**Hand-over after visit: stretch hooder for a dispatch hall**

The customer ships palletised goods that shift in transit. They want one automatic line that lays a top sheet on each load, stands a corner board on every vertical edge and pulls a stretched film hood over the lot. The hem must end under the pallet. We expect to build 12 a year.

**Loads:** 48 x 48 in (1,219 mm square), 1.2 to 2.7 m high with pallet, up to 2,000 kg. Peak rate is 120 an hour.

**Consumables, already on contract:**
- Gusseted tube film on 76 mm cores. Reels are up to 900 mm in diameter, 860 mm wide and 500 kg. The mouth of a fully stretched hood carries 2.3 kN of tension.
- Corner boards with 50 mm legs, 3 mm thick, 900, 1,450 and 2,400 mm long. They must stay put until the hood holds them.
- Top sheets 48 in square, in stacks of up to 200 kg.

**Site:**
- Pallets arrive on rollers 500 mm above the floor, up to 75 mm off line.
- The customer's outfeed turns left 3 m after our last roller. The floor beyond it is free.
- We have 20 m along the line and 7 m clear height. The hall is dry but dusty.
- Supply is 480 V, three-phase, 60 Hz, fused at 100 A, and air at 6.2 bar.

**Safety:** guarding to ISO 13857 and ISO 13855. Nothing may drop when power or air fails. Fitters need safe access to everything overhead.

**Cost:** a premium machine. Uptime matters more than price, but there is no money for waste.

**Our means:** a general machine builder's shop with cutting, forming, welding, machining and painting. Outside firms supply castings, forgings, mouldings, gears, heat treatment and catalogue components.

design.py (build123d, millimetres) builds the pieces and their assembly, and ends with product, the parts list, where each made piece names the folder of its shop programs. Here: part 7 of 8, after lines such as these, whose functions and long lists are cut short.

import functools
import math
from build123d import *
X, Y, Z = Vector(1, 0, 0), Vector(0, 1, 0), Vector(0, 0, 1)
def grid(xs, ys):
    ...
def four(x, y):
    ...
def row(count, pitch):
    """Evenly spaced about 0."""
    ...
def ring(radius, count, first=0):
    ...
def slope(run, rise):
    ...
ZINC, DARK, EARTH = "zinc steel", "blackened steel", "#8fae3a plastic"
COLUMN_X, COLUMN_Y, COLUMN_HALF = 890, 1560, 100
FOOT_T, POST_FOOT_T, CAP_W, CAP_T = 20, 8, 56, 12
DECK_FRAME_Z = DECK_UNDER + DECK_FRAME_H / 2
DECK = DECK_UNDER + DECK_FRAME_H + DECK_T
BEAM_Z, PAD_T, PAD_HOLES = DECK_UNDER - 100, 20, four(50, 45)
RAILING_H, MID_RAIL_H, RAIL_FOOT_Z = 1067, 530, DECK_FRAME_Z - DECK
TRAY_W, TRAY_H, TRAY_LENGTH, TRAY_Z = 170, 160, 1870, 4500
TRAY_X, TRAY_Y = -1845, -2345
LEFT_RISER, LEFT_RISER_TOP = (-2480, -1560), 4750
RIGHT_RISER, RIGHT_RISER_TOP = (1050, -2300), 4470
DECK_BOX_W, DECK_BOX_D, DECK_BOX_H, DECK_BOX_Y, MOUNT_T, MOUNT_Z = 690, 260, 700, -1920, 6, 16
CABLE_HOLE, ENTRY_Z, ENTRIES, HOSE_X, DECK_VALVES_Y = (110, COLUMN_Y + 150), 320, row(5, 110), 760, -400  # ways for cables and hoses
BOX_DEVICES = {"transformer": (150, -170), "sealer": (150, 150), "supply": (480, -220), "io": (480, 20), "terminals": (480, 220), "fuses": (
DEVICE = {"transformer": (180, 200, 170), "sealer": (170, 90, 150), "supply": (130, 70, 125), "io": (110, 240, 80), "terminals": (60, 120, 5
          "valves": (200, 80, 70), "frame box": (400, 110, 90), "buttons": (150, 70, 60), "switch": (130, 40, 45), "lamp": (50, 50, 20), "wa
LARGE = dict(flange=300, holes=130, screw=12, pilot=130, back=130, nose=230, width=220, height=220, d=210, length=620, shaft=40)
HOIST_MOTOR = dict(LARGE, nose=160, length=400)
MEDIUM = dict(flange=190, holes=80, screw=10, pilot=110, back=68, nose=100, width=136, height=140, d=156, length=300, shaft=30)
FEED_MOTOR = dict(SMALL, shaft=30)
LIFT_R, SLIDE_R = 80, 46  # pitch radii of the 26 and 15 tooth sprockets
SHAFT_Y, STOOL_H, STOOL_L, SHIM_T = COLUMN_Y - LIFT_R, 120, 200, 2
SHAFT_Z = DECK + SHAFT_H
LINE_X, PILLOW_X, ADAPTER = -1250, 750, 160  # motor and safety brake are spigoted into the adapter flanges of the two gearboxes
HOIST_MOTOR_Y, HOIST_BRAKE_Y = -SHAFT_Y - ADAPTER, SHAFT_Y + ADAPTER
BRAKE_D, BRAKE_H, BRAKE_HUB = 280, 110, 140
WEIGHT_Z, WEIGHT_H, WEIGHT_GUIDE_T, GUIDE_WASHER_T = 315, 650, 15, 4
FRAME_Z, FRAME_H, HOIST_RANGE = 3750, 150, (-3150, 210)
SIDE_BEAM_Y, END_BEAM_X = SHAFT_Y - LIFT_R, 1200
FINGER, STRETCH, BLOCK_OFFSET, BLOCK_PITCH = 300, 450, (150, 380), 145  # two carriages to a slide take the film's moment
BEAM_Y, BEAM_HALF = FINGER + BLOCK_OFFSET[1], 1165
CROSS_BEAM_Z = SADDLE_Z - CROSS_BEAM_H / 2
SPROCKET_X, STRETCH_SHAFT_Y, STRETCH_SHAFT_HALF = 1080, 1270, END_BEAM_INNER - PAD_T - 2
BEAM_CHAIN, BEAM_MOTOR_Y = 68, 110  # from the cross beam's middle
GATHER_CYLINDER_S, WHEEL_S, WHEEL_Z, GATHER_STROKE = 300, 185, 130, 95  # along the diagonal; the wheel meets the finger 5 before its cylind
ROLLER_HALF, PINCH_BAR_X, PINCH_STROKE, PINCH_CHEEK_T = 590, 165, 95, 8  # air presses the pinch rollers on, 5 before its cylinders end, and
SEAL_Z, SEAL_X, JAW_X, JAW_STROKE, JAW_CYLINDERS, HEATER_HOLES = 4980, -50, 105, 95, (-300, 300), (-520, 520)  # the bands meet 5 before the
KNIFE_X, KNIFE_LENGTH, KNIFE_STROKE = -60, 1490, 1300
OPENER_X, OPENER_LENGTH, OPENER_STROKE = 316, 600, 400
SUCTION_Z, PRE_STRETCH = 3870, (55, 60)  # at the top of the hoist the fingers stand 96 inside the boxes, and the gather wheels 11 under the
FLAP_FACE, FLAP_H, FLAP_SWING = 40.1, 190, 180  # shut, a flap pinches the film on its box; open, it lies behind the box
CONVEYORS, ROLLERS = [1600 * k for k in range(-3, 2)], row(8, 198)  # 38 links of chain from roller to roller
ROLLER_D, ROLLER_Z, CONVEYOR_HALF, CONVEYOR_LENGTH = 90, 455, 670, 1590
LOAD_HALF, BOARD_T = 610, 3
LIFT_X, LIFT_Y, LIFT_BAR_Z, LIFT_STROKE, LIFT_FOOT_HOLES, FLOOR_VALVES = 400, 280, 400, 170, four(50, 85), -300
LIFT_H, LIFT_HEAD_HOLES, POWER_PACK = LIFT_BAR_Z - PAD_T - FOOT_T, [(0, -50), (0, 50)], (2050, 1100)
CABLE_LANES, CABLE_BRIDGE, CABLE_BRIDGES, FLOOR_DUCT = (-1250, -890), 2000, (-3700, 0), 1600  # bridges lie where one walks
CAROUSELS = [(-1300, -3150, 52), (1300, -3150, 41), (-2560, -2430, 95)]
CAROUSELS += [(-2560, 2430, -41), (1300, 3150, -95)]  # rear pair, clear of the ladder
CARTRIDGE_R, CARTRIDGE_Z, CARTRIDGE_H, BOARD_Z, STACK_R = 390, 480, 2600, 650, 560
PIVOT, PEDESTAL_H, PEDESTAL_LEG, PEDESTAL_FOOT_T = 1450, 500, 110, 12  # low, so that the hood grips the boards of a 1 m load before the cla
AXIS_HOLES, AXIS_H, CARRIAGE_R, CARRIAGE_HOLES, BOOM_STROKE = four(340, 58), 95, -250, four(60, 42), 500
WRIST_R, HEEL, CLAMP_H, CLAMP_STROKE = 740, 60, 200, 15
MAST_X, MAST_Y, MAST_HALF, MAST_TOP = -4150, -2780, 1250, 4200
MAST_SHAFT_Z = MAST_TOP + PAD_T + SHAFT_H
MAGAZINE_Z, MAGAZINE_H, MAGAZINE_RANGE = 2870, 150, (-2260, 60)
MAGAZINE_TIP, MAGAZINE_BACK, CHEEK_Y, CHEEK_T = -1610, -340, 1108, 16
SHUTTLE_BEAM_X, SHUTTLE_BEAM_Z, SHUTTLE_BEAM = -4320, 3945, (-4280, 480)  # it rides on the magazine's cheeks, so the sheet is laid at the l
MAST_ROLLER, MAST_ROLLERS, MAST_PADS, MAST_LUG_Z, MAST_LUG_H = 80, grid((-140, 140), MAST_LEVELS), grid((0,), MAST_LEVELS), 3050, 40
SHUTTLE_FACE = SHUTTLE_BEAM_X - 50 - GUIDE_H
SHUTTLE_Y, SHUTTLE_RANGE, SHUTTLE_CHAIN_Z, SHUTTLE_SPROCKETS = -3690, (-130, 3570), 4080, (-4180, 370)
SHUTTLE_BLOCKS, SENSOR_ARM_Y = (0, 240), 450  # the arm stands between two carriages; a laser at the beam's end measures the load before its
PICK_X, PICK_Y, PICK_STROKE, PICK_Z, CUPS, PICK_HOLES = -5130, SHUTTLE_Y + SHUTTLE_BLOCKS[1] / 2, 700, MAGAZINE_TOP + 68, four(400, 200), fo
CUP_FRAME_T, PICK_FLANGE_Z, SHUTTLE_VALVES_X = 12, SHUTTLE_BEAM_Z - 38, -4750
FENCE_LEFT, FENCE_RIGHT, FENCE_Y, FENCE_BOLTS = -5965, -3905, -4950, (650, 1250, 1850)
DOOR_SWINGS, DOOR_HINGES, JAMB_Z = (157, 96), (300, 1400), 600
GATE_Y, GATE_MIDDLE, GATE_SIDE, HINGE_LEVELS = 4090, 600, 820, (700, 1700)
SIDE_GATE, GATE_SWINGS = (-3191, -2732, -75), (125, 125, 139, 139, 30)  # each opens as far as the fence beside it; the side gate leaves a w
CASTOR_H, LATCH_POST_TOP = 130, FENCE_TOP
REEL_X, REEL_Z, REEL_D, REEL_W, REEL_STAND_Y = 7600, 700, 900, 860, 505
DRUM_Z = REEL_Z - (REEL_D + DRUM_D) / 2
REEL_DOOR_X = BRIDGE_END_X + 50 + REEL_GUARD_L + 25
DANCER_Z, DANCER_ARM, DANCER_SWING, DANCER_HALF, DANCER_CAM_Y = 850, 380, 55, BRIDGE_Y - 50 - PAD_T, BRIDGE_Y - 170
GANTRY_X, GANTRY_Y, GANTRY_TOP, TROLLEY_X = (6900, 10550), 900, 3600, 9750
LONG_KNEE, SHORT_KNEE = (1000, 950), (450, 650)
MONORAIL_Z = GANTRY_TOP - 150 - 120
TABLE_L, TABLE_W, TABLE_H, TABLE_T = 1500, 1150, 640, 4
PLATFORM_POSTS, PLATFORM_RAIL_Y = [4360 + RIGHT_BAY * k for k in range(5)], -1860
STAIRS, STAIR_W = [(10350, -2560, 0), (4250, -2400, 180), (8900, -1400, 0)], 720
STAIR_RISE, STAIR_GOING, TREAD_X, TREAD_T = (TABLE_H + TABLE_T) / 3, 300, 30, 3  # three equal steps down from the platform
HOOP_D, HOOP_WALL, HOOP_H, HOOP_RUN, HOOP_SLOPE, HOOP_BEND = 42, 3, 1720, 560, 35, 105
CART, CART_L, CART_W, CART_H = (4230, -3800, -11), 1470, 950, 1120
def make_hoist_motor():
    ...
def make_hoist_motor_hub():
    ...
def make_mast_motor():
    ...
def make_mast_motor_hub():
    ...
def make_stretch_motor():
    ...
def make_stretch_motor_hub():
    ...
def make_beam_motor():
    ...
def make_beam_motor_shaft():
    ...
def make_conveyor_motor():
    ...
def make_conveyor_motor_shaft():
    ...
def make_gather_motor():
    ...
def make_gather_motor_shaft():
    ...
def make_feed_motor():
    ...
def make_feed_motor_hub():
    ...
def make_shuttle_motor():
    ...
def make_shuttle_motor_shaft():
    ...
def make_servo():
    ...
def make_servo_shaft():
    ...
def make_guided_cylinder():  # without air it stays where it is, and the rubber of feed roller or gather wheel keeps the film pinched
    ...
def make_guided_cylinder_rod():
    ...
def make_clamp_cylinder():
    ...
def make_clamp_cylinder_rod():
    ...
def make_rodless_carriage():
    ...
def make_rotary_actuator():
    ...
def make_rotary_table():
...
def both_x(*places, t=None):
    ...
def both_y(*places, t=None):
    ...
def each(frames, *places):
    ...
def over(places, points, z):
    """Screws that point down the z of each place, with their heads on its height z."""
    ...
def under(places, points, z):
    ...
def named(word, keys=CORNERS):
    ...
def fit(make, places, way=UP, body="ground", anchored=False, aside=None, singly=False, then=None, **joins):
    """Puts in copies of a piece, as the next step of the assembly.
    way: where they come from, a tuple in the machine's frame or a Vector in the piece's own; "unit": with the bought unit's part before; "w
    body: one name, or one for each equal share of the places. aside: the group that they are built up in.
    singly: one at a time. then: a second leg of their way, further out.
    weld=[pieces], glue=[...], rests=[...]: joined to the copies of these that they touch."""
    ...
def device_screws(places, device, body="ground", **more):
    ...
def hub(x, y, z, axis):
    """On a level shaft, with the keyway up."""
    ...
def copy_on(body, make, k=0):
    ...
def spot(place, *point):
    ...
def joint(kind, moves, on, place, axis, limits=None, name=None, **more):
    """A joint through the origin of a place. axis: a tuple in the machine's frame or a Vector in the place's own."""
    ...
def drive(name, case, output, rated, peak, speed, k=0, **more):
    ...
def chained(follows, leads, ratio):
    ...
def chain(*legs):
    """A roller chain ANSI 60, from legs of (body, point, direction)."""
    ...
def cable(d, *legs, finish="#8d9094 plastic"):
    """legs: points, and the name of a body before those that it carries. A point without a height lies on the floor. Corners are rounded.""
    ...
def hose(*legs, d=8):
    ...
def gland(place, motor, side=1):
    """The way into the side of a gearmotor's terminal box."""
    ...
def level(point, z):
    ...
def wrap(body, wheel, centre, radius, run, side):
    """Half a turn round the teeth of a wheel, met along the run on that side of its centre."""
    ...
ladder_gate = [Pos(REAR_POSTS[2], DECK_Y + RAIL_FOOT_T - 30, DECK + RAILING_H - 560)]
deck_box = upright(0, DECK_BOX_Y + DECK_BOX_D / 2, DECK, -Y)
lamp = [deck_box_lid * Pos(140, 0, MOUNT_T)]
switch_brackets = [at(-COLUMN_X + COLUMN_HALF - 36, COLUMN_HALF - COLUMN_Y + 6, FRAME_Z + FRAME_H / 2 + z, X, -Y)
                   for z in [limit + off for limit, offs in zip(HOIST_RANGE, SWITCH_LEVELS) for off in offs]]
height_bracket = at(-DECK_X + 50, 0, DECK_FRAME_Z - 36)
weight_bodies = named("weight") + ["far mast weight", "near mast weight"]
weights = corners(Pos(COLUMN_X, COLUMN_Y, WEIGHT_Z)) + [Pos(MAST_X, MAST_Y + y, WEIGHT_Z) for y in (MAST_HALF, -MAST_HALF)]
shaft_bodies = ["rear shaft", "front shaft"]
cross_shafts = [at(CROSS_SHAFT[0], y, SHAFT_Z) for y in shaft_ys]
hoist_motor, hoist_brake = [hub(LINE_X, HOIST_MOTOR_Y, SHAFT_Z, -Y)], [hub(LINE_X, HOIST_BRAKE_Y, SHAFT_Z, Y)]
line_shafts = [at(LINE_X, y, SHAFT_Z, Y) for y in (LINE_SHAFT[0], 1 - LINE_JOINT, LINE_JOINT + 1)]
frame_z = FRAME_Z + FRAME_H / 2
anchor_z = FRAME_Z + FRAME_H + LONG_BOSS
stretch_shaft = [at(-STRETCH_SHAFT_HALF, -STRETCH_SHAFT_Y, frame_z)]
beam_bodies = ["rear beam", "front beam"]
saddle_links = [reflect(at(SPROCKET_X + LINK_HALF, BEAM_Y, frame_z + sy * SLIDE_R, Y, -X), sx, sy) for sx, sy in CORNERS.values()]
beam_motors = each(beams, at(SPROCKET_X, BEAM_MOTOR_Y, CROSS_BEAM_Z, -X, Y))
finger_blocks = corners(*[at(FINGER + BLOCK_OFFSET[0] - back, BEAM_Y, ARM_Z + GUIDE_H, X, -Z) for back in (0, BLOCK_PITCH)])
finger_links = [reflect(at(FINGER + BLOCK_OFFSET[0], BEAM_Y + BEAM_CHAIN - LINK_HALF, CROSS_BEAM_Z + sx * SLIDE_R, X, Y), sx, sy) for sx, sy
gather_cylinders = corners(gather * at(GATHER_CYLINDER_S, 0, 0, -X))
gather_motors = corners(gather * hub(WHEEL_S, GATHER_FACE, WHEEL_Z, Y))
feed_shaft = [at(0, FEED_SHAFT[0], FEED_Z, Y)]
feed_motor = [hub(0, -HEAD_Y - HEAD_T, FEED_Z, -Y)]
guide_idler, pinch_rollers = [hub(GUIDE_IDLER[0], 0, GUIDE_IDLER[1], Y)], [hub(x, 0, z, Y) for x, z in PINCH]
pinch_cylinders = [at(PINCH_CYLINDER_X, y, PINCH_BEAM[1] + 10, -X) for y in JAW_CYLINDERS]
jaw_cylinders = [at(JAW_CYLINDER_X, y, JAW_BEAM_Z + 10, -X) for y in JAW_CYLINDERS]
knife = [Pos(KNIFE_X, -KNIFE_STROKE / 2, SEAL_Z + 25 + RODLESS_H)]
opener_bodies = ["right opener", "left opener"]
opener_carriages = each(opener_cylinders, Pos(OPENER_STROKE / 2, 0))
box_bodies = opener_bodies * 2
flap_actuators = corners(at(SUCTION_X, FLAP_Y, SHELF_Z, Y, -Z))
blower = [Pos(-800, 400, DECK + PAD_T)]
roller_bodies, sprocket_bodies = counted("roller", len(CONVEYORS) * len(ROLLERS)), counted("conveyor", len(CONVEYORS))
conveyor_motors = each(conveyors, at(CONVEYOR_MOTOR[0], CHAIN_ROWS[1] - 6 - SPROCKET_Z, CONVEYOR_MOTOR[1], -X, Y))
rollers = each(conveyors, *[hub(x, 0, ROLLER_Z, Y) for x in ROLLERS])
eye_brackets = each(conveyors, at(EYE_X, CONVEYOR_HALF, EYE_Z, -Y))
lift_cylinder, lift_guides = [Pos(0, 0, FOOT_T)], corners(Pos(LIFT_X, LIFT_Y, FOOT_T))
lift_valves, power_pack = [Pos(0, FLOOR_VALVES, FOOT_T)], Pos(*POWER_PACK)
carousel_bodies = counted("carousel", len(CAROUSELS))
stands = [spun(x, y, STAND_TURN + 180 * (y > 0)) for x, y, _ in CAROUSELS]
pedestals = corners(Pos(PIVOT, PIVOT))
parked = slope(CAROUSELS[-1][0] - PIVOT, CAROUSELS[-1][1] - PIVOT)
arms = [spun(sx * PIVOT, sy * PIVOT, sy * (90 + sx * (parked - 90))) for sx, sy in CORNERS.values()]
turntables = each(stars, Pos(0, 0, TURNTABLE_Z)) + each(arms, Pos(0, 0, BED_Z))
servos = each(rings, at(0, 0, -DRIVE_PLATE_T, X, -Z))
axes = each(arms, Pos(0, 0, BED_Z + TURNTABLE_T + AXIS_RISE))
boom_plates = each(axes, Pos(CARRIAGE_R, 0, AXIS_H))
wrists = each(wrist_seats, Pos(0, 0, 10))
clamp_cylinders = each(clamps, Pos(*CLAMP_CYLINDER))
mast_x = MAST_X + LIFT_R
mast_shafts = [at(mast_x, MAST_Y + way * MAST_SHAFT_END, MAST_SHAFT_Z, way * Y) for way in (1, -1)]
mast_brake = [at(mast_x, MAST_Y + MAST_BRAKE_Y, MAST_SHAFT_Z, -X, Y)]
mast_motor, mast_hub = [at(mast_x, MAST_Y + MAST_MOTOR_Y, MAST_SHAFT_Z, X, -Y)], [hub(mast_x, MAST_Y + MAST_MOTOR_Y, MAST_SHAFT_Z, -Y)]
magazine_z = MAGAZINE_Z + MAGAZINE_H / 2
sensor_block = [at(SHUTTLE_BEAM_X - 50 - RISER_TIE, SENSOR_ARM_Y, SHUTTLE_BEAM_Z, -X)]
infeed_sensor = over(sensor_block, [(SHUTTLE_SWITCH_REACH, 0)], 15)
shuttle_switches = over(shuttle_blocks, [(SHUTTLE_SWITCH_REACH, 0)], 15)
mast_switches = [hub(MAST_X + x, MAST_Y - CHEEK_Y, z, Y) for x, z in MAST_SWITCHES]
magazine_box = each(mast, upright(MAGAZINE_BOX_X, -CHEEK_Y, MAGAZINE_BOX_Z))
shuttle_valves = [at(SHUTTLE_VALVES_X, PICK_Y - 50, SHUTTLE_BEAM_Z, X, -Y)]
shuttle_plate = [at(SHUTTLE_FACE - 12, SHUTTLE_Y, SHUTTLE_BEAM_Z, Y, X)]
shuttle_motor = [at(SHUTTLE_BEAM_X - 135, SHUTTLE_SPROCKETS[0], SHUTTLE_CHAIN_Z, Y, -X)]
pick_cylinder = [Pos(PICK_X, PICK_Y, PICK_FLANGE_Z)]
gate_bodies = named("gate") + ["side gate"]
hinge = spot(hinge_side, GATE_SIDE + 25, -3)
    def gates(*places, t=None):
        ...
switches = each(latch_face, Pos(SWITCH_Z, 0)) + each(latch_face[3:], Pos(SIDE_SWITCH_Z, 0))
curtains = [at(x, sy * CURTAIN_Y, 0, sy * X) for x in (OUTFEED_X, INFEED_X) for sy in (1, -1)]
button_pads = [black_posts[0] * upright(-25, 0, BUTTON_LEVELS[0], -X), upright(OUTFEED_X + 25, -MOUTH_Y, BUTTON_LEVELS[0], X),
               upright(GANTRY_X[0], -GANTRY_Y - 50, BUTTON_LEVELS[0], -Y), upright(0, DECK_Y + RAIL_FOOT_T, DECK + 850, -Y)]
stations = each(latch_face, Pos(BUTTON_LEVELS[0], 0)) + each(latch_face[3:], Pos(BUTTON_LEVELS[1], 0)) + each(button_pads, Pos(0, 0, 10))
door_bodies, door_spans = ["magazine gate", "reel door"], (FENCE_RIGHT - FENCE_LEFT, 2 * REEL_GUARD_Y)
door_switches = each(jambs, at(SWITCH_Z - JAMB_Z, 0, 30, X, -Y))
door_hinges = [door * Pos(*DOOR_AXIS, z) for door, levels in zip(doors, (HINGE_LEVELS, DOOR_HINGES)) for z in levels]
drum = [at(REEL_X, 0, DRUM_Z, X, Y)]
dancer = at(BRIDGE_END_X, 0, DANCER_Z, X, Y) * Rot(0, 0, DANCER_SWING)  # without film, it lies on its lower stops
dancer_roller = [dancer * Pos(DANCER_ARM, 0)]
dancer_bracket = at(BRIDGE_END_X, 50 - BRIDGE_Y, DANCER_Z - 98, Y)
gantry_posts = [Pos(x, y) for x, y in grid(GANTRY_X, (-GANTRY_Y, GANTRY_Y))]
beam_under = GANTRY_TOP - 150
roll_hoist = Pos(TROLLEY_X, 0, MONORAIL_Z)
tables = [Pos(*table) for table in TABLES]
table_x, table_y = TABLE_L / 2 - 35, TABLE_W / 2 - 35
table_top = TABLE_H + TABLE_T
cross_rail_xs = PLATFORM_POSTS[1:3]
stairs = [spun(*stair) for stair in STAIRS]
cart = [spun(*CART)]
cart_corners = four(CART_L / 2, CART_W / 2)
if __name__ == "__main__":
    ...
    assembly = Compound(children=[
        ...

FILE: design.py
        *fit(make_hinge_pin, door_hinges, Y * -80, weld=[make_fence_post]),  # Hinge pin
        *fit(make_hinge_leaf, each(door_hinges, Rot(0, 0, -90)), "unit", door_bodies, weld=[make_stile]),  # Hinge leaf
        *fit(make_gate_switch, door_switches, Z * 60),  # Gate switch
        *device_screws(door_switches, "switch"),  # Screw M6x10
        *fit(make_gantry_post, each(gantry_posts, upright(0, 0, FOOT_T)), weld=[make_post_base]),  # Gantry post
        *fit(make_gantry_long_beam, both_y(Pos(GANTRY_X[0] + 50, GANTRY_Y, GANTRY_TOP - 75)), (0, 0, 200), weld=[make_gantry_post]),  # Gantry long beam
        *fit(make_gantry_cross_beam, [at(x, 50 - GANTRY_Y, GANTRY_TOP - 75, Y) for x in GANTRY_X], (0, 0, 200), weld=[make_gantry_post]),  # Gantry cross beam
        *fit(make_gantry_cross_beam, [at(sum(GANTRY_X) / 2, 50 - GANTRY_Y, GANTRY_TOP - 75, Y)], (0, 0, 200), weld=[make_gantry_long_beam]),  # Gantry cross beam
        *fit(make_long_knee, both_y(*[rising((x + way * 50, GANTRY_Y, beam_under - LONG_KNEE[1]), *LONG_KNEE, way * X) for x, way in zip(GANTRY_X, (1, -1))]), DOWN, singly=True, weld=[make_gantry_post, make_gantry_long_beam]),  # Long knee
        *fit(make_short_knee, both_y(*[rising((x, GANTRY_Y - 50, beam_under - SHORT_KNEE[1]), *SHORT_KNEE, -Y) for x in GANTRY_X]), (-120, 0, 0), weld=[make_gantry_post, make_gantry_cross_beam]),  # Short knee
        *fit(make_monorail, [Pos(GANTRY_X[0] - 50, 0, MONORAIL_Z + 60)], DOWN, weld=[make_gantry_cross_beam]),  # Monorail
        *fit(make_monorail_flange, [Pos(GANTRY_X[0] - 50, 0, MONORAIL_Z - 6)], DOWN, weld=[make_monorail]),  # Monorail flange
        *fit(make_roll_hoist, [roll_hoist], (1100, 0, 0), "trolley"),  # Roll hoist
        *fit(make_load_wheel, [roll_hoist * hub(0, 0, -250, Y)], "unit", "load wheel"),  # Load wheel
        *fit(make_trolley_stop, [Pos(x, 0, MONORAIL_Z - 24) for x in (GANTRY_X[0], GANTRY_X[1])], DOWN, singly=True, weld=[make_monorail_flange]),  # Trolley stop
        *fit(make_spreader_beam, [roll_hoist * Pos(50, 0, -500)], DOWN, "hook"),  # Spreader beam

        # Stop buttons: at each gate, at both conveyor mouths, at the reel and on the deck
        *fit(make_button_pad, button_pads, Z * 60, weld=[make_black_post, make_gantry_post, make_rail_post]),  # Button pad
        *fit(make_control_station, stations, Z * 60),  # Control station
        *device_screws(stations, "buttons"),  # Screw M6x10

        # Platforms, stairs and cart
        *fit(make_table_leg, each(tables, *[upright(*foot, 0) for foot in four(table_x, table_y)]), anchored=True),  # Table leg
        *fit(make_table_long_rail, each(tables, *both_y(*[Pos(30 - table_x, table_y, z) for z in (320, TABLE_H - 30)])), (0, 0, 80), weld=[make_table_leg]),  # Table long rail
        *fit(make_table_short_rail, each(tables, *both_x(at(table_x, 30 - table_y, TABLE_H - 30, Y))), weld=[make_table_leg]),  # Table short rail
        *fit(make_table_top, each(tables, Pos(0, 0, TABLE_H)), weld=[make_table_long_rail, make_table_short_rail]),  # Table top
        *fit(make_platform_post, [upright(x, PLATFORM_RAIL_Y, table_top) for x in PLATFORM_POSTS] + [upright(x, PLATFORM_RAIL_Y - TABLE_W + 60, table_top) for x in cross_rail_xs], weld=[make_table_top]),  # Platform post
        *fit(make_right_rail, [Pos(x + 20, PLATFORM_RAIL_Y, table_top + z) for x in PLATFORM_POSTS[:-1] for z in (MID_RAIL_H, RAILING_H - 26)], Y * -60, weld=[make_platform_post]),  # Right rail
        *fit(make_platform_toe_board, [Pos(x + 20, PLATFORM_RAIL_Y, table_top + 60) for x in PLATFORM_POSTS[:-1]], Y * -60, weld=[make_platform_post]),  # Platform toe board
        *fit(make_platform_cross_rail, [at(x, PLATFORM_RAIL_Y - 20, table_top + z, -Y) for x in cross_rail_xs for z in (MID_RAIL_H, RAILING_H - 26)], Y * -60, weld=[make_platform_post]),  # Platform cross rail
        *fit(make_stair_hoop, each(stairs, *both_y(Pos(0, STAIR_W / 2))), anchored=True),  # Stair hoop
        *fit(make_stair_knee_rail, each(stairs, *both_y(rising((HOOP_D / 2, STAIR_W / 2, 1150), HOOP_RUN, -HOOP_DROP))), Y * 60, weld=[make_stair_hoop]),  # Stair knee rail
        *fit(make_stair_stringer, each(stairs, *both_y(at(0, (STAIR_W - HOOP_D) / 2, 0, X, -Y), t=6)), weld=[make_stair_hoop]),  # Stair stringer
        *fit(make_stair_tread, each(stairs, *[at(TREAD_X + STAIR_GOING * k, (STAIR_W - HOOP_D) / 2 - 6, STAIR_RISE * (2 - k) - TREAD_T, -Y) for k in range(2)]), (0, 0, 250), weld=[make_stair_stringer]),  # Stair tread
        *fit(make_cart_post, each(cart, *[upright(*corner, CASTOR_H + CAP_T) for corner in cart_corners]), body="cart"),  # Cart post
        *fit(make_cart_long_rail, each(cart, *both_y(*[Pos(25 - CART_L / 2, CART_W / 2, z) for z in (190, 660)]), *[Pos(25 - CART_L / 2, -CART_W / 2, z) for z in (740, CART_H - 30)]), Y * 60, "cart", weld=[make_cart_post]),  # Cart long rail
        *fit(make_cart_short_rail, each(cart, *both_x(*[at(CART_L / 2, 25 - CART_W / 2, z, Y) for z in (190, CART_H - 30)])), Y * 60, "cart", weld=[make_cart_post]),  # Cart short rail
        *fit(make_cart_pane, each(cart, at(0, -CART_W / 2 - 25, 640, X, -Y)), Z * 40, "cart", glue=[make_cart_long_rail]),  # Cart pane
        *fit(make_tapped_cap, over(cart, cart_corners, CASTOR_H), DOWN, "cart", weld=[make_cart_post]),  # Tapped cap
        *fit(make_castor, under(cart, cart_corners, CASTOR_H), Z * 30, "cart"),  # Castor
    ])

    # ============================================================ axes

    signs = list(CORNERS.values())
    lift_turn, slide_turn = math.degrees(1 / LIFT_R), math.degrees(1 / SLIDE_R)  # degrees a mm
    swing = round(parked + 135)  # from the carousel, outward round the column, to the load's corner
    served = [3 + (sx > 0) if sy > 0 else int(sx > 0) for sx, sy in signs]  # the carousel of each arm
    bearings = [slope(CAROUSELS[k][0] - sx * PIVOT, CAROUSELS[k][1] - sy * PIVOT) for k, (sx, sy) in zip(served, signs)]
    to_stack = {body: round(sx * sy * (slope(*tuple(spot(arm, 1) - arm.position)[:2]) - bearing), 2) + 0 for body, arm, bearing, (sx, sy) in zip(named("arm"), arms, bearings, signs)}
    indexed = {carousel_bodies[k]: round((bearing - CAROUSELS[k][2] - 120) % 360 - 180, 2) for k, bearing in zip(served, bearings)}  # to the boards of middle length
    at_stack = {body: int(math.dist(CAROUSELS[k][:2], (sx * PIVOT, sy * PIVOT)) - STACK_R - WRIST_R - HEEL) for body, k, (sx, sy) in zip(named("boom"), served, signs)}
    at_load = int(math.sqrt(2) * (PIVOT - LOAD_HALF - BOARD_T) - WRIST_R - HEEL)  # the corner of a 48 in load, with its board
    over_stack = MAST_Y + 60 - CHEEK_Y + LOAD_HALF - PICK_Y  # the middle of a 48 in sheet
    hinge_places = gates(Pos(hinge.X, hinge.Y, HINGE_LEVELS[0]))
    stretched = {"cross stretch": STRETCH, "rear stretch": STRETCH, "front stretch": STRETCH}
    spread = {"cross stretch": PRE_STRETCH[1], "rear stretch": PRE_STRETCH[0], "front stretch": PRE_STRETCH[0]}  # the corners of the open tube hang between fingers and wheels
    trolley_range = (GANTRY_X[0] + 150 - TROLLEY_X, GANTRY_X[1] - 150 - TROLLEY_X)

    joints = [
        joint("slide", "frame", "ground", Pos(COLUMN_X, SIDE_BEAM_Y, frame_z), Z, HOIST_RANGE, "hoist", after=stretched),
        *[joint("hinge", body, "ground", place, X) for body, place in zip(shaft_bodies, cross_shafts)],
        joint("hinge", "line shaft", "ground", line_shafts[0], X),
        *[joint("slide", body, "ground", place, -Z, HOIST_RANGE if k < 4 else MAGAZINE_RANGE) for k, (body, place) in enumerate(zip(weight_bodies, weights))],
        joint("slide", "rear beam", "frame", Pos(END_BEAM_X, BEAM_Y, FRAME_Z), Y, (0, STRETCH), "cross stretch"),
        joint("slide", "front beam", "frame", Pos(END_BEAM_X, -BEAM_Y, FRAME_Z), -Y, (0, STRETCH)),
        joint("hinge", "stretch shaft", "frame", stretch_shaft[0], X),
        *[joint("hinge", f"{body} sprocket", body, place, (0, 1, 0)) for body, place in zip(beam_bodies, beam_motors)],
        *[joint("slide", body, beam_bodies[k // 2], finger_blocks[2 * k], X, (0, STRETCH), name) for k, (body, name) in enumerate(zip(named("finger"), ("rear stretch", None, "front stretch", None)))],
        *[joint("slide", *bodies, place, X, (0, GATHER_STROKE)) for *bodies, place in zip(named("gather slide"), named("finger"), gather_cylinders)],
        *[joint("hinge", *bodies, place, Z) for *bodies, place in zip(named("gather wheel"), named("gather slide"), gather_motors)],
        joint("hinge", "feed roller", "ground", feed_shaft[0], X),
        joint("slide", "pinch", "ground", pinch_cylinders[0], -X, (0, PINCH_STROKE)),
        *[joint("hinge", body, "pinch", place, Z) for body, place in zip(("upper pinch", "lower pinch"), pinch_rollers)],
        joint("slide", "jaw", "ground", jaw_cylinders[0], X, (0, JAW_STROKE)),
        joint("slide", "knife", "ground", knife[0], Y, (0, KNIFE_STROKE)),
        *[joint("slide", body, "ground", place, -X, (0, OPENER_STROKE)) for body, place in zip(opener_bodies, opener_carriages[::2])],
        *[joint("hinge", *bodies, place, (0, 0, -sx * sy), (0, FLAP_SWING)) for *bodies, place, (sx, sy) in zip(named("flap"), box_bodies, flap_actuators, signs)],
        joint("slide", "lift", "ground", lift_cylinder[0], Z, (0, LIFT_STROKE)),
        *[joint("hinge", body, "ground", place, Z) for body, place in zip(sprocket_bodies + roller_bodies, conveyor_motors + rollers)],
        *[joint("hinge", body, "ground", place, Z) for body, place in zip(carousel_bodies, turntables)],
        *[joint("hinge", body, "ground", place, Z * (-sx * sy), (0, swing)) for body, place, (sx, sy) in zip(named("arm"), axes, signs)],
        *[joint("slide", *bodies, place, X, (0, BOOM_STROKE), after={bodies[1]: swing}) for *bodies, place in zip(named("boom"), named("arm"), boom_plates)],
        *[joint("hinge", *bodies, place, Z, (0, 90)) for *bodies, place in zip(named("wrist"), named("boom"), wrists)],  # it picks and places against its stop at 0, and turns aside at 90
        *[joint("slide", *bodies, place, X, (0, CLAMP_STROKE)) for *bodies, place in zip(named("clamp"), named("wrist"), clamp_cylinders)],
        joint("slide", "magazine", "ground", Pos(MAST_X, MAST_Y, magazine_z), Z, MAGAZINE_RANGE),
        joint("hinge", "mast shaft", "ground", mast_shafts[0], X),
        joint("slide", "shuttle", "magazine", shuttle_plate[0], X, SHUTTLE_RANGE, after={"pick": PICK_STROKE}),
        joint("hinge", "shuttle sprocket", "magazine", shuttle_motor[0], (1, 0, 0)),
        joint("slide", "pick", "shuttle", pick_cylinder[0], Z, (0, PICK_STROKE)),
        *[joint("hinge", body, "ground", place, Z * turn, (0, most), lifts_off=True)
          for body, place, turn, most in zip(gate_bodies, hinge_places, (1, -1, -1, 1, -1), GATE_SWINGS)],
        *[joint("hinge", body, "ground", place, Z, (0, most), lifts_off=True) for body, place, most in zip(door_bodies, door_hinges[::2], DOOR_SWINGS)],
        joint("hinge", "reel", "ground", Pos(REEL_X, 0, REEL_Z), Y, lifts_off=True),  # the drum under it turns it by its own weight
        joint("hinge", "unwinder", "ground", drum[0], Z),
        joint("hinge", "dancer", "ground", dancer, -Z, (0, 2 * DANCER_SWING), holds_by="load"),
        joint("hinge", "dancer roller", "dancer", dancer_roller[0], Z),
        joint("hinge", "ladder gate", "ground", ladder_gate[0], Z, (0, 90), holds_by="hand"),
        joint("slide", "trolley", "ground", roll_hoist, X, trolley_range),  # pushed by hand, on wheels
        joint("hinge", "load wheel", "trolley", roll_hoist * Pos(0, 0, -250), Y),
        joint("cord", "hook", "trolley", roll_hoist * Pos(50, 0, -290), -Z, (0, 1500)),
        joint("slide", "cart", "ground", cart[0], -Y, (0, 1000), loose=True),  # it rolls any way on its castors
    ]

    couples = [
        chained("front shaft", "hoist", lift_turn),
        {"follows": "line shaft", "drive": "front shaft", "ratio": 1, "between": ["Bevel input-2", "Bevel output-2"], "unit": True},
        {"follows": "rear shaft", "drive": "line shaft", "ratio": -1, "between": ["Bevel output-1", "Bevel input-1"], "unit": True},
        *[chained(body, "hoist" if k < 4 else "magazine", 1) for k, body in enumerate(weight_bodies)],
        chained("stretch shaft", "cross stretch", -slide_turn), chained("front beam", "cross stretch", 1),
        *[chained(f"{side} {what}", f"{side} stretch", ratio) for side in ("rear", "front") for what, ratio in (("beam sprocket", slide_turn), ("left finger", 1))],
        *[{"follows": body, "drive": "feed roller", "between": [copy_on(body, make_short_roller), "Feed roller sleeve-1"], "friction": True} for body in ("upper pinch", "lower pinch")],
        *[{"follows": f"roller {k}", "drive": f"conveyor {n}", "between": [f"Conveyor roller-{k}", f"Conveyor sprocket-{n}"], "belt": f"Conveyor chain-{n}"}
          for n, k in enumerate(range(len(ROLLERS), len(rollers) + 1, len(ROLLERS)), 1)],
        *[{"follows": f"roller {k}", "drive": f"roller {k + 1}", "between": [f"Conveyor roller-{k}", f"Conveyor roller-{k + 1}"], "belt": f"Roller chain-{k - k // len(ROLLERS)}"}
          for k in range(len(rollers), 0, -1) if k % len(ROLLERS)],
        chained("mast shaft", "magazine", -lift_turn), chained("shuttle sprocket", "shuttle", slide_turn),
        {"follows": "hook", "drive": "load wheel", "ratio": round(math.radians(50), 4), "drum": "Load wheel-1"},  # a link chain over a pocket wheel
    ]

    # Gearmotors run at 1750 rpm and give twice their rated torque for a moment; cylinders work at 6.2 bar
    drives = [
        drive("hoist", make_hoist_motor, make_hoist_motor_hub, 5600, 11000, 600, brake=True),
        drive("cross stretch", make_stretch_motor, make_stretch_motor_hub, 11200, 22400, 168, brake=True),
        *[drive(name, make_beam_motor, make_beam_motor_shaft, 6400, 12800, 210, k, brake=True) for k, name in enumerate(("rear stretch", "front stretch"))],
        *[drive(name, make_guided_cylinder, make_guided_cylinder_rod, 480, 480, 300, k, brake=True) for k, name in enumerate(named("gather slide"))],
        *[drive(name, make_gather_motor, make_gather_motor_shaft, 17, 34, 1050, k) for k, name in enumerate(named("gather wheel"))],
        drive("feed roller", make_feed_motor, make_feed_motor_hub, 26, 52, 700, brake=True),
        drive("unwinder", make_drum_motor, make_drum_shell, 52, 104, 700, brake=True),
        drive("pinch", make_guided_cylinder, make_guided_cylinder_rod, 960, 960, 200, 6, brake=True),
        drive("jaw", make_guided_cylinder, make_guided_cylinder_rod, 960, 960, 200, 4, brake=True),
        {"joint": "knife", "by": ["Knife cylinder-1", copy_on("knife", make_rodless_carriage)], "rated": 480, "peak": 480, "speed": 1500},
        *[{"joint": name, "by": [f"Opener cylinder-{2 * k + 1}", copy_on(name, make_rodless_carriage)], "rated": 960, "peak": 960, "speed": 500} for k, name in enumerate(opener_bodies)],
        *[drive(name, make_rotary_actuator, make_rotary_table, 10, 10, 180, k) for k, name in enumerate(named("wrist") + named("flap"))],
        drive("lift", make_lift_cylinder, make_lift_piston, 25000, 30000, 100, brake=True),  # its load-holding valve is the brake
        *[drive(name, make_conveyor_motor, make_conveyor_motor_shaft, 130, 260, 260, k, brake=True) for k, name in enumerate(sprocket_bodies)],
        *[drive(name, make_servo, make_servo_shaft, 170, 400, 30, k, brake=True) for k, name in enumerate(carousel_bodies)],
        *[drive(name, make_servo, make_servo_shaft, 170, 400, 90, k, brake=True) for k, name in enumerate(named("arm"), len(stands))],
        *[drive(name, make_linear_axis, make_linear_axis_carriage, 700, 2000, 500, k) for k, name in enumerate(named("boom"))],
        *[drive(name, make_clamp_cylinder, make_clamp_cylinder_rod, 90, 90, 100, k) for k, name in enumerate(named("clamp"))],
        drive("magazine", make_mast_motor, make_mast_motor_hub, 7000, 14000, 490, brake=True),
        drive("shuttle", make_shuttle_motor, make_shuttle_motor_shaft, 800, 1600, 840, brake=True),
        drive("pick", make_pick_cylinder, make_pick_rod, 950, 950, 500, brake=True),
        drive("load wheel", make_roll_hoist, make_load_wheel, 500, 750, 150, brake=True),
    ]

    # ============================================================ chains, cables and hoses

    def lifting_chain(body, anchor, shaft, centre, side, weight):
        top_of_weight = level(centre - side * LIFT_R, WEIGHT_Z + WEIGHT_H + WEIGHT_GUIDE_T + 55)
        return chain((body, anchor + Z * 55, Z), *wrap("ground", shaft, centre, LIFT_R, Z, side), (weight, top_of_weight, -Z))

    def chain_loop(body, upper, lower, links, wheels, centres, run):
        """Its upper run takes one slide along the run, its lower run the other one back."""
        return [chain((upper, links[0] + way * 32, way), *wrap(body, wheel, centre, SLIDE_R, way, Z), (lower, links[1] + way * 32, -way))
                for wheel, centre, way in zip(wheels, centres, (run, -run))]

    shuttle_link = Vector(SHUTTLE_FACE + 12, SHUTTLE_Y, SHUTTLE_CHAIN_Z - SLIDE_R)
    shuttle_wheels = [Vector(shuttle_link.X, y, SHUTTLE_CHAIN_Z) for y in SHUTTLE_SPROCKETS]
    chains = [
        *[lifting_chain("frame", Vector(sx * COLUMN_X, sy * SIDE_BEAM_Y, anchor_z), shaft_bodies[sy < 0], Vector(sx * COLUMN_X, sy * SHAFT_Y, SHAFT_Z), -sy * Y, weight)
          for (sx, sy), weight in zip(signs, weight_bodies)],
        *[lifting_chain("magazine", Vector(mast_x + LIFT_R, y, MAST_LUG_Z + MAST_LUG_H / 2), "mast shaft", Vector(mast_x, y, MAST_SHAFT_Z), X, weight)
          for y, weight in zip((MAST_Y + MAST_HALF, MAST_Y - MAST_HALF), weight_bodies[4:])],
        *[half for k, x in enumerate((SPROCKET_X, -SPROCKET_X)) for half in chain_loop(
            "frame", *beam_bodies, [spot(link, 0, 0, 12) for link in saddle_links[k::2]], ("frame", "stretch shaft"), [Vector(x, y, frame_z) for y in (STRETCH_SHAFT_Y, -STRETCH_SHAFT_Y)], Y)],
        *[half for k, (body, way) in enumerate(zip(beam_bodies, (1, -1))) for half in chain_loop(
            body, *named("finger")[2 * k:2 * k + 2], [spot(link, 0, 0, 12) for link in finger_links[2 * k:2 * k + 2]], (f"{body} sprocket", body)[::way],
            [Vector(x, way * (BEAM_Y + BEAM_CHAIN), CROSS_BEAM_Z) for x in (SPROCKET_X, -SPROCKET_X)], X)],
        chain(("shuttle", shuttle_link + Y * 32, Y), *wrap("magazine", "magazine", shuttle_wheels[1], SLIDE_R, Y, -Z),
              *wrap("magazine", "shuttle sprocket", shuttle_wheels[0], SLIDE_R, -Y, Z), ("shuttle", shuttle_link - Y * 32, Y)),
        chain(("trolley", spot(roll_hoist, 50, 0, -290), -Z), ("hook", spot(roll_hoist, 50, 0, -500), -Z)),
    ]

    # On the floor: from the underside of the connector box, each in a lane of its own beside the conveyors
    lanes = iter(range(66))

    def floor(d, x, *legs, finish="black rubber"):
        k = next(lanes)
        start, lane = (LEFT_RISER[0] - 220 + 20 * (k % 23), LEFT_RISER[1] + 190 - 22 * (k // 23)), CABLE_LANES[0] + 5.5 * k
        return cable(d, (*start, 120), start, (start[0], lane), (x, lane), *legs, finish=finish)

    def air(x, *legs):
        return floor(12, x, *legs, finish="#3a6fc0 plastic")

    def rise(points):
        return [(points[0].X, points[0].Y), *points]

    def socket(servo, out):
        return rise([spot(servo, 0, out, 180), spot(servo, 0, 70, 180)])

    def to_carousel(servo, x, y):
        drop = socket(servo, 160)
        side = math.copysign(1750 if abs(x) < 2000 else 2150, x)
        return floor(12, side, (side, y), (drop[0][0], y), *drop)

    def to_post(place, device):
        points = [spot(place, -DEVICE[device][0] / 2 - run, 0, out) for run, out in ((160, 160), (80, 28), (0, 28))]
        sx, sy = (math.copysign(1, v) for v in (points[0].X, points[0].Y))
        return floor(7, sx * 1700, (sx * 1700, sy * 2750), (sx * 2270, sy * 3320, 14), (sx * 2490, sy * 3540, 14), level(points[0], 14), *points)

    def up_pivot(k, lane, u, v):
        """Over the foot of a pedestal and up its hollow shaft, as a torsion cable for 360 degrees a metre: it twists by 115 each way over 550."""
        x, y, side = pedestals[k].position.X + lane, pedestals[k].position.Y, signs[k][1]
        bore = spot(axes[k], u, v, -5)
        return [(x, y - side * 240), (x, y - side * 190, 22), (x, y - side * 100, 22), level(bore, 22), level(bore, 200), named("arm")[k], bore - Z * 64, bore]

    def to_arm(k):
        way = up_pivot(k, 30, 0, 5)
        return floor(10, way[0][0], *way, *[spot(axes[k], *point) for point in ((0, 210, -5), (-275, 210, 50), (-275, 134, 50))])

    def boom_loop(k, u):
        """From the front of the bed to the boom; it is drawn at its longest, with the boom back."""
        y = u - 75
        return [spot(axes[k], 260, y, -12), named("boom")[k], *[spot(axes[k], x, y, z) for x, z in ((-300, -12), (-300, 135), (-150, 135))]]

    def to_wrist(k, end_body, *ends):
        n = int(end_body == "wrist")
        start, way, aisle = (row(8, 22)[k + 4 * n], FLOOR_VALVES - 10), up_pivot(k, 45 + 10 * n, 4 - 8 * n, -6), (620 * signs[k][0], 1000 * signs[k][1])
        return hose((*start, 110), (*start, 160), (start[0], -740, 160), (start[0], -740), (aisle[0], -740), aisle, (way[0][0], aisle[1]), *way,
                    spot(axes[k], 305, -6 - 8 * n, -5), spot(axes[k], 305, 8 * n - 79, -12), *boom_loop(k, 8 * n - 4),
                    spot(axes[k], 0, -40, 130 + 8 * n), spot(axes[k], 600, -40, 130 + 8 * n), named(end_body)[k], *ends, d=6)

    def to_door(switch, *way):
        return floor(7, way[0][0], *way, *rise([spot(switch, -DEVICE["switch"][0] / 2, 0, 34)]))

    def to_button(place, *way):
        points = [spot(place, -DEVICE["buttons"][0] / 2 - run, 0, out) for run, out in ((160, 110), (80, 28), (0, 28))]
        return floor(7, way[0][0] if way else points[0].X, *way, *rise(points))

    def lead(switch):
        """The way into the back of a sensor."""
        return spot(switch, 0, 0, 80), spot(switch, 0, 0, 30)

    def to_mast(d, k, **more):
        """Along the mast, and through its energy chain onto the magazine."""
        x, u = MAST_X + 230 + 18 * k, 14 * k - 14
        return floor(d, x, (x, -4230), *[(mast_chain_x + u, mast_chain_y - 120, z) for z in (60, 2400)], *mast_loop(u), *more.pop("legs"), **more)

    def mast_loop(u):
        x = mast_chain_x + u
        return [(x, mast_chain_y, 2400), (x, mast_chain_y, 1750), (x, MAST_Y - CHEEK_Y + 40, 1750), "magazine", (x, MAST_Y - CHEEK_Y + 40, 3500), (MAST_X + 150, MAST_Y - CHEEK_Y + 40 + u, 3600)]

    def top_gland(k):
        """Out of the top end of the magazine's terminal box."""
        length, _, height = DEVICE["frame box"]
        return [spot(magazine_box[0], length / 2 + off, row(4, 24)[k], height / 2) for off in (0, 60)]

    def side_gland(k):
        _, width, height = DEVICE["frame box"]
        return [spot(magazine_box[0], 90 + 40 * k, width / 2 + off, height / 2) for off in (0, 40)]

    def shuttle_loop(u):
        return [(SHUTTLE_BEAM_X - 80, -1900, 3820 + u), (SHUTTLE_BEAM_X - 80, -1300, 3820 + u), (-4560, -1300, 3820 + u), "shuttle", (-4560, PICK_Y + 400, 3820 + u), (-4560, PICK_Y, 3820 + u)]

    mast_face, mast_chain_x, mast_chain_y = MAST_Y - MAST_HALF - 260, MAST_X + 270, MAST_Y - MAST_HALF - 80
    mast_gland, shuttle_box = gland(mast_motor[0], LARGE, -1), spot(shuttle_motor[0], 0, 98, 180)
    junction = Vector(SHUTTLE_BEAM_X - 80, MAST_Y - CHEEK_Y + 60, 3700)
    floor_cables = [
        # Out of the cell, under the floor duct
        floor(12, 6780, (6780, -1240), (6780, -1240, 3250), (6780, -250, 3250), (8200, -250, 2900), "trolley", spot(roll_hoist, -450, 0, -250), spot(roll_hoist, -125, 0, -250)),
        floor(8, 6750, (6750, -1100), (6820, -1100, 120), (6820, -GANTRY_Y, 120), (GANTRY_X[0] - 50, -GANTRY_Y, 120), finish=EARTH),  # gantry
        floor(12, 7300, (7300, -465), (7300, -465, DRUM_Z), (REEL_X - 20, -465, DRUM_Z)),  # drum motor
        floor(6, 7050, (7050, -DANCER_CAM_Y), (6740, -DANCER_CAM_Y), (6740, -DANCER_CAM_Y, 640), level(spot(dancer_bracket, 120), 640), spot(dancer_bracket, 120, 0, -30)),
        to_door(door_switches[1], (REEL_DOOR_X - 200, -700)),
        to_button(stations[7]), to_button(stations[6]),
        # In the cell
        to_button(stations[5]),
        *[floor(6, x + 640, (x + 640, CONVEYOR_HALF - 120), *rise([spot(eye, 120, 0, -30)])) for x, eye in zip(CONVEYORS, eye_brackets)],
        floor(12, 1700, (1700, POWER_PACK[1] - 250), (POWER_PACK[0], POWER_PACK[1] - 250), (POWER_PACK[0], POWER_PACK[1] - 250, 385), spot(power_pack, 0, -53, 385)),
        cable(20, spot(power_pack, -210, 0, 260), spot(power_pack, -320, 0, 260), (POWER_PACK[0] - 320, POWER_PACK[1]), (240, POWER_PACK[1]), (240, 560), (240, 430, 60), (240, 0, 60), (100, 0, 60), finish="black rubber"),  # oil hose
        floor(6, 260, (260, -560), (260, -430, 60), (260, -40, 60), (200, -18, 80), (100, -18, 80)),  # lift's valve and switches
        *[floor(12, (way := gland(motor, MEDIUM, -1))[1].X, *rise(way[1:])) for motor in conveyor_motors],
        *[to_carousel(servo, x, y) for servo, (x, y, _) in zip(servos, CAROUSELS)],
        *[floor(12, servo.position.X - 60, (servo.position.X - 60, 0.78 * servo.position.Y), (servo.position.X, 0.78 * servo.position.Y), *socket(servo, 230)) for servo in servos[len(stands):]],
        *[to_arm(k) for k in range(4)],
        *[cable(30, body, *boom_loop(k, 0), finish="black plastic") for k, body in enumerate(named("arm"))],  # energy chains
        *[floor(7, x, (x, -1020, 14), (x, y, 14), (x, y, 100), (place.position.X - math.copysign(32, x), y, 100))
          for place in curtains for x, y in [(place.position.X - math.copysign(110 if place.position.X < 0 else 85, place.position.X), place.position.Y)]],  # light curtains
        *[to_post(place, "switch") for place in switches[:3] + switches[4:]],
        *[cable(7, spot(low, DEVICE[a][0] / 2, 0, 28), spot(high, -DEVICE[b][0] / 2, 0, 28)) for low, a, high, b in
          [*[(switch, "switch", station, "buttons") for switch, station in zip(switches[:4], stations)], (switches[4], "switch", switches[3], "switch"), (stations[3], "buttons", stations[4], "buttons")]],
        *[floor(6, -650 + 12 * k, (-650 + 12 * k, -1560), *[Vector(x, -1560, bracket.position.Z) for x in (-650 + 12 * k, -760)], spot(bracket, 54, 0, 36)) for k, bracket in enumerate(switch_brackets)],
        floor(16, MAST_X + 200, (MAST_X + 200, mast_face), (MAST_X + 45, mast_face), (MAST_X + 45, mast_face, mast_gland[0].Z + 10), mast_gland[0] + Z * 10, mast_gland[1]),
        cable(56, *mast_loop(0), finish="black plastic"),  # energy chain
        to_mast(12, 0, legs=(junction, level(junction, 3830), (shuttle_box.X, junction.Y, 3830), level(shuttle_box, 3830), shuttle_box)),
        to_mast(10, 1, legs=side_gland(2)[::-1]),
        cable(10, "magazine", *top_gland(3), junction, level(junction, 3830), *shuttle_loop(10), (-4560, PICK_Y - 90, 3830), spot(shuttle_valves[0], 190, -15, 40), spot(shuttle_valves[0], 100, -15, 40)),
        to_mast(12, 2, legs=(junction, level(junction, 3810), *shuttle_loop(-10), (-4540, PICK_Y - 90, 3810), spot(shuttle_valves[0], 210, 15, 40), spot(shuttle_valves[0], 100, 15, 40)), finish="#3a6fc0 plastic"),
        *[cable(6, "magazine", *side_gland(k), *lead(switch)) for k, switch in enumerate(mast_switches)],
        *[cable(6, "magazine", *top_gland(k), junction, level(Vector(junction.X, switch.position.Y), 3740), *lead(switch)) for k, switch in enumerate(shuttle_switches)],
        cable(6, "magazine", *top_gland(2), junction, (SHUTTLE_BEAM_X - 62, junction.Y, 3850), (SHUTTLE_BEAM_X - 62, -300, 3850), (SHUTTLE_BEAM_X, -100, 3862), (SHUTTLE_BEAM_X, SENSOR_ARM_Y + 26, 3862),
              *[(SHUTTLE_BEAM_X - 120, SENSOR_ARM_Y + 26, z) for z in (3862, SHUTTLE_BEAM_Z)], *[spot(sensor_block[0], -70, -26, z) for z in (0, 95)], *lead(infeed_sensor[0])),
        floor(7, MAST_X - 85, (MAST_X - 85, -1310), *[(MAST_X - 85, MAST_Y + MAST_HALF + COLUMN_HALF + 8, z) for z in (120, MAST_TOP - 60)],
              level(spot(mast_brake[0], 0, 0, 70), MAST_TOP - 60), spot(mast_brake[0], 0, -BRAKE_D / 2, 70)),  # the mast's safety brake
        to_door(door_switches[0], (FENCE_LEFT + 130, FENCE_Y + 200)),
        floor(7, -560, (-560, -480), (-30, -480), (-30, -480, 60), (-30, -340, 60)),  # floor valves
        air(-590, (-590, -510), (30, -510), (30, -510, 60), (30, -340, 60)),
        floor(12, 1720, (1720, -2580), (RIGHT_RISER[0], -2580), (RIGHT_RISER[0], -2580, 160), (RIGHT_RISER[0], -2340, 160), (RIGHT_RISER[0], -2340, 2900),
              (RIGHT_RISER[0], -2470, 3050), (COLUMN_X - 30, -2470, 3050), (COLUMN_X - 30, -1770, 3050), (COLUMN_X - 30, -1770, 3240)),  # junction box on the column
        floor(10, 2100, (2100, -2560), (2400, -2560), (2400, -2560, 3360)),  # pale enclosure
        floor(8, -COLUMN_X, (-COLUMN_X, -1330), (-COLUMN_X, -1330, 120), (-COLUMN_X, COLUMN_HALF - COLUMN_Y, 120), finish=EARTH),  # tower
        floor(8, -3900, (-3900, MAST_Y + MAST_HALF), (-3900, MAST_Y + MAST_HALF, 120), (MAST_X + COLUMN_HALF, MAST_Y + MAST_HALF, 120), finish=EARTH),  # mast
        *[to_wrist(k, "boom", spot(wrists[k], -100, -25, 30), spot(wrists[k], -50, -25, 30)) for k in range(4)],
        *[to_wrist(k, "wrist", spot(clamp_cylinders[k], -130, 0, 15), spot(clamp_cylinders[k], -60, 0, 15)) for k in range(4)],
        cable(44, "magazine", *shuttle_loop(0), (-4560, PICK_Y, SHUTTLE_BEAM_Z - 50), finish="black plastic"),  # energy chain
        *[cable(d, "shuttle", spot(shuttle_valves[0], x, -8, 90), spot(shuttle_valves[0], x, -8, 140), spot(shuttle_valves[0], x, z, 140), (PICK_X + 120, PICK_Y - 60, SHUTTLE_BEAM_Z + z),
                (PICK_X + 60, PICK_Y, SHUTTLE_BEAM_Z + z), (PICK_X + 28, PICK_Y, SHUTTLE_BEAM_Z + z), finish=finish)
          for d, x, z, finish in ((8, -77, 95, "#3a6fc0 plastic"), (5, -55, 130, "black rubber"))],  # pick cylinder: air, reed switches
        hose("shuttle", spot(shuttle_valves[0], -77, -26, 90), spot(shuttle_valves[0], -77, -26, 140), (PICK_X + 200, PICK_Y - 90, SHUTTLE_BEAM_Z + 60),
             *[spot(pick_cylinder[0], x, 0, z) for x, z in ((130, 400), (130, PICK_STROKE + 100), (70, PICK_STROKE + 100))]),  # down stroke
        hose("shuttle", spot(shuttle_valves[0], -11, -8, 90), spot(shuttle_valves[0], -11, -8, 140), spot(shuttle_valves[0], -11, 170, 140), (PICK_X + 290, PICK_Y, 4115), (PICK_X + 290, PICK_Y, 4040)),  # the cups' own valve
        cable(44, "shuttle", (PICK_X + 290, PICK_Y, 3995), (PICK_X + 290, PICK_Y, 4200), (PICK_X + 100, PICK_Y - 110, 4200), "pick", (PICK_X + 60, PICK_Y - 110, PICK_Z + 500), (PICK_X + 60, PICK_Y, PICK_Z + CUP_FRAME_T), finish="black plastic"),  # energy chain
        *[hose("pick", (PICK_X + 60, PICK_Y + y / 8, PICK_Z + 90), (PICK_X + x, PICK_Y + y, PICK_Z + 90), (PICK_X + x, PICK_Y + y, PICK_Z + 14), d=6) for x, y in CUPS],
    ]

    # Up the left riser, in a loop into the tray, and under the deck to its box
    under_deck, hole = DECK_FRAME_Z, Vector(-CABLE_HOLE[0], -CABLE_HOLE[1])

    def riser(k):
        x, y, z = LEFT_RISER[0] - 90 + 30 * k, LEFT_RISER[1] - 25, 170 + 50 * k
        lane, crown = TRAY_X + 24 - 16 * k, 5010 - 30 * k
        return [(LEFT_RISER[0] + 250, y + 130, z), (LEFT_RISER[0] + 370, y + 130, z), (LEFT_RISER[0] + 370, y - 170, z), (x, y - 170, z), (x, y, z + 200), (x, y, LEFT_RISER_TOP + 20),
                (x + 150 - 20 * k, y, crown), (lane - 170 + 20 * k, y, crown), (lane, y, LEFT_RISER_TOP + 20), (lane, y, TRAY_Z + 16)]

    def to_deck(k):
        points = riser(k)
        lane, y = points[-1][0], -2150 + 40 * k
        return [*points, (lane, y + 220, TRAY_Z + 16), (lane, y + 110, TRAY_Z + 200), (lane, y, TRAY_Z + 200), (-1600, y, TRAY_Z + 200), (-1400, y, under_deck)]

    def through_deck(k):
        points, (u, v) = to_deck(k), ring(22, 5)[k]
        return [*points, (hole.X + u, points[-1][1], under_deck), (hole.X + u, hole.Y + v, under_deck), (hole.X + u, hole.Y + v, DECK + 130)]

    def entry(k, device, shift=0):
        """From outside the deck box, through its entry k, to a device."""
        high, across = BOX_DEVICES[device]
        edge = high - math.copysign(DEVICE[device][0] / 2, high - ENTRY_Z)
        return [spot(deck_box, *point) for point in ((ENTRY_Z, ENTRIES[k] + shift, -90), (ENTRY_Z, ENTRIES[k] + shift, 170), (ENTRY_Z, across + shift + 28, MOUNT_Z + 30), (edge, across + shift + 28, MOUNT_Z + 30))]

    def inside(one, other):
        return cable(6, *[spot(deck_box, *BOX_DEVICES[name], MOUNT_Z + (200 if lifted else DEVICE[name][2])) for name, lifted in ((one, 0), (one, 1), (other, 1), (other, 0))])

    def over_deck(k, device, shift, x):
        points = entry(k, device, shift)[::-1]
        return [*points, level(points[-1], DECK + 130) + Y * 60, (x, -1550, DECK + 14), (x, -1100, DECK + 14)]

    hoist_gland, feed_gland = gland(hoist_motor[0], HOIST_MOTOR, -1), gland(feed_motor[0], FEED_MOTOR)
    deck_cables = [
        cable(20, *through_deck(0), (hole.X - 200, hole.Y + 60, DECK + 130), (-950, hole.Y + 60, DECK + 130), (-950, hoist_gland[0].Y, DECK + 130), (-950, *tuple(hoist_gland[0])[1:]), hoist_gland[1]),
        cable(20, *through_deck(2), *entry(4, "terminals")), cable(14, *through_deck(3), *entry(2, "io")),
        hose(*through_deck(4), (-450, -1600, DECK + 14), (-450, -560, DECK + 14), (-HOSE_X + 40, -560, DECK + 40), (-HOSE_X + 40, DECK_VALVES_Y - 40, DECK + 40), d=14),
        cable(7, *riser(5), (TRAY_X - 47, 0, TRAY_Z + 16), (TRAY_X, 0, TRAY_Z + 190), (TRAY_X, 60, TRAY_Z + 190), *[spot(height_bracket, *point) for point in ((110, 60, -64), (110, 60, 66), (54, 0, 66), (54, 0, 36))]),
        *[cable(7, *over_deck(1, "io", 0, 0)[:-2], (640, -1550, DECK + 14), (640, -1400, DECK + 14), (640, 2300, DECK + 14), (x, 2300, DECK + 14), (x, y, DECK + 200), (x, y, z))
          for x, y, z in (tuple(ladder_gate[0].position), tuple(spot(stations[8], -75, 0, 28)))],  # ladder gate's switch, stop button
        cable(7, *over_deck(1, "io", -20, -640), (LINE_X + 200, -800, DECK + 14), *[(LINE_X + 200, HOIST_BRAKE_Y + 70, z) for z in (DECK + 14, SHAFT_Z)], spot(hoist_brake[0], 0, BRAKE_D / 2, 70)),  # safety brake
        hose((-HOSE_X + 80, DECK_VALVES_Y - 40, DECK + 40), (-HOSE_X + 80, -520, DECK + 40), (-420, -520, DECK + 40), (-420, -950, DECK + 40), (HOSE_X + 40, -950, DECK + 40), (HOSE_X + 40, DECK_VALVES_Y - 40, DECK + 40), d=12),
        inside("terminals", "fuses"), inside("fuses", "supply"), inside("supply", "io"), inside("fuses", "sealer"), inside("sealer", "transformer"),
        *[cable(6, spot(deck_box, high, across, MOUNT_Z + 40), spot(deck_box, 620, across, MOUNT_Z + 40), spot(lamp[0], 0, y, -80), spot(lamp[0], 0, y)) for high, across, y in ((535, 20, 4), (545, -195, -4))],
        cable(6, spot(deck_box, 60, 20, MOUNT_Z), spot(deck_box, 60, 20, 90), spot(deck_box, 200, 20, 140), spot(deck_box, 60, 20, 200), spot(deck_box, 60, 20, DECK_BOX_D), finish=EARTH),
        cable(10, *over_deck(3, "terminals", -10, -180), (-180, feed_gland[0].Y, DECK + 14), (-180, *tuple(feed_gland[0])[1:]), feed_gland[1]),
        cable(12, *over_deck(3, "terminals", 10, -600), (-1020, -800, DECK + 14), (-1020, 150, DECK + 14), (-945, 150, DECK + 14), (-945, 150, DECK + PAD_T + 260), (-945, 355, DECK + PAD_T + 260)),  # blower
        *[cable(7, *over_deck(1, "io", 10 * way, way * 560), (way * 560, -600, DECK + 14), (way * HOSE_X, -600, DECK + 40), (way * HOSE_X, DECK_VALVES_Y - 40, DECK + 40)) for way in (1, -1)],
        *[cable(8, *over_deck(0, "transformer", 10 * k - 15, 380 + 10 * k), (380 + 10 * k, y, DECK + 14), (x, y, DECK + 14), body, (x, y, SEAL_Z - 60), (x, y, SEAL_Z - 12))
          for k, ((body, x), y) in enumerate(grid((("ground", SEAL_X + 44), ("jaw", JAW_X - 4)), (-530, 530)))],  # both ends of both seal bands
    ]

    def valve(way, k, *legs):
        """From outlet k of the right or the left manifold on the deck."""
        start = (way * HOSE_X + row(8, 22)[k], DECK_VALVES_Y - 8)
        return hose((*start, DECK + 90), (*start, DECK + 220), *legs)

    def below(way, k, z):
        u, v = ring(42, 4, 45)[k]
        return [(way * HOSE_X + u, v, DECK + 220), (way * HOSE_X + u, v, z)]

    vacuum_port = spot(blower[0], 150, -45, 75)
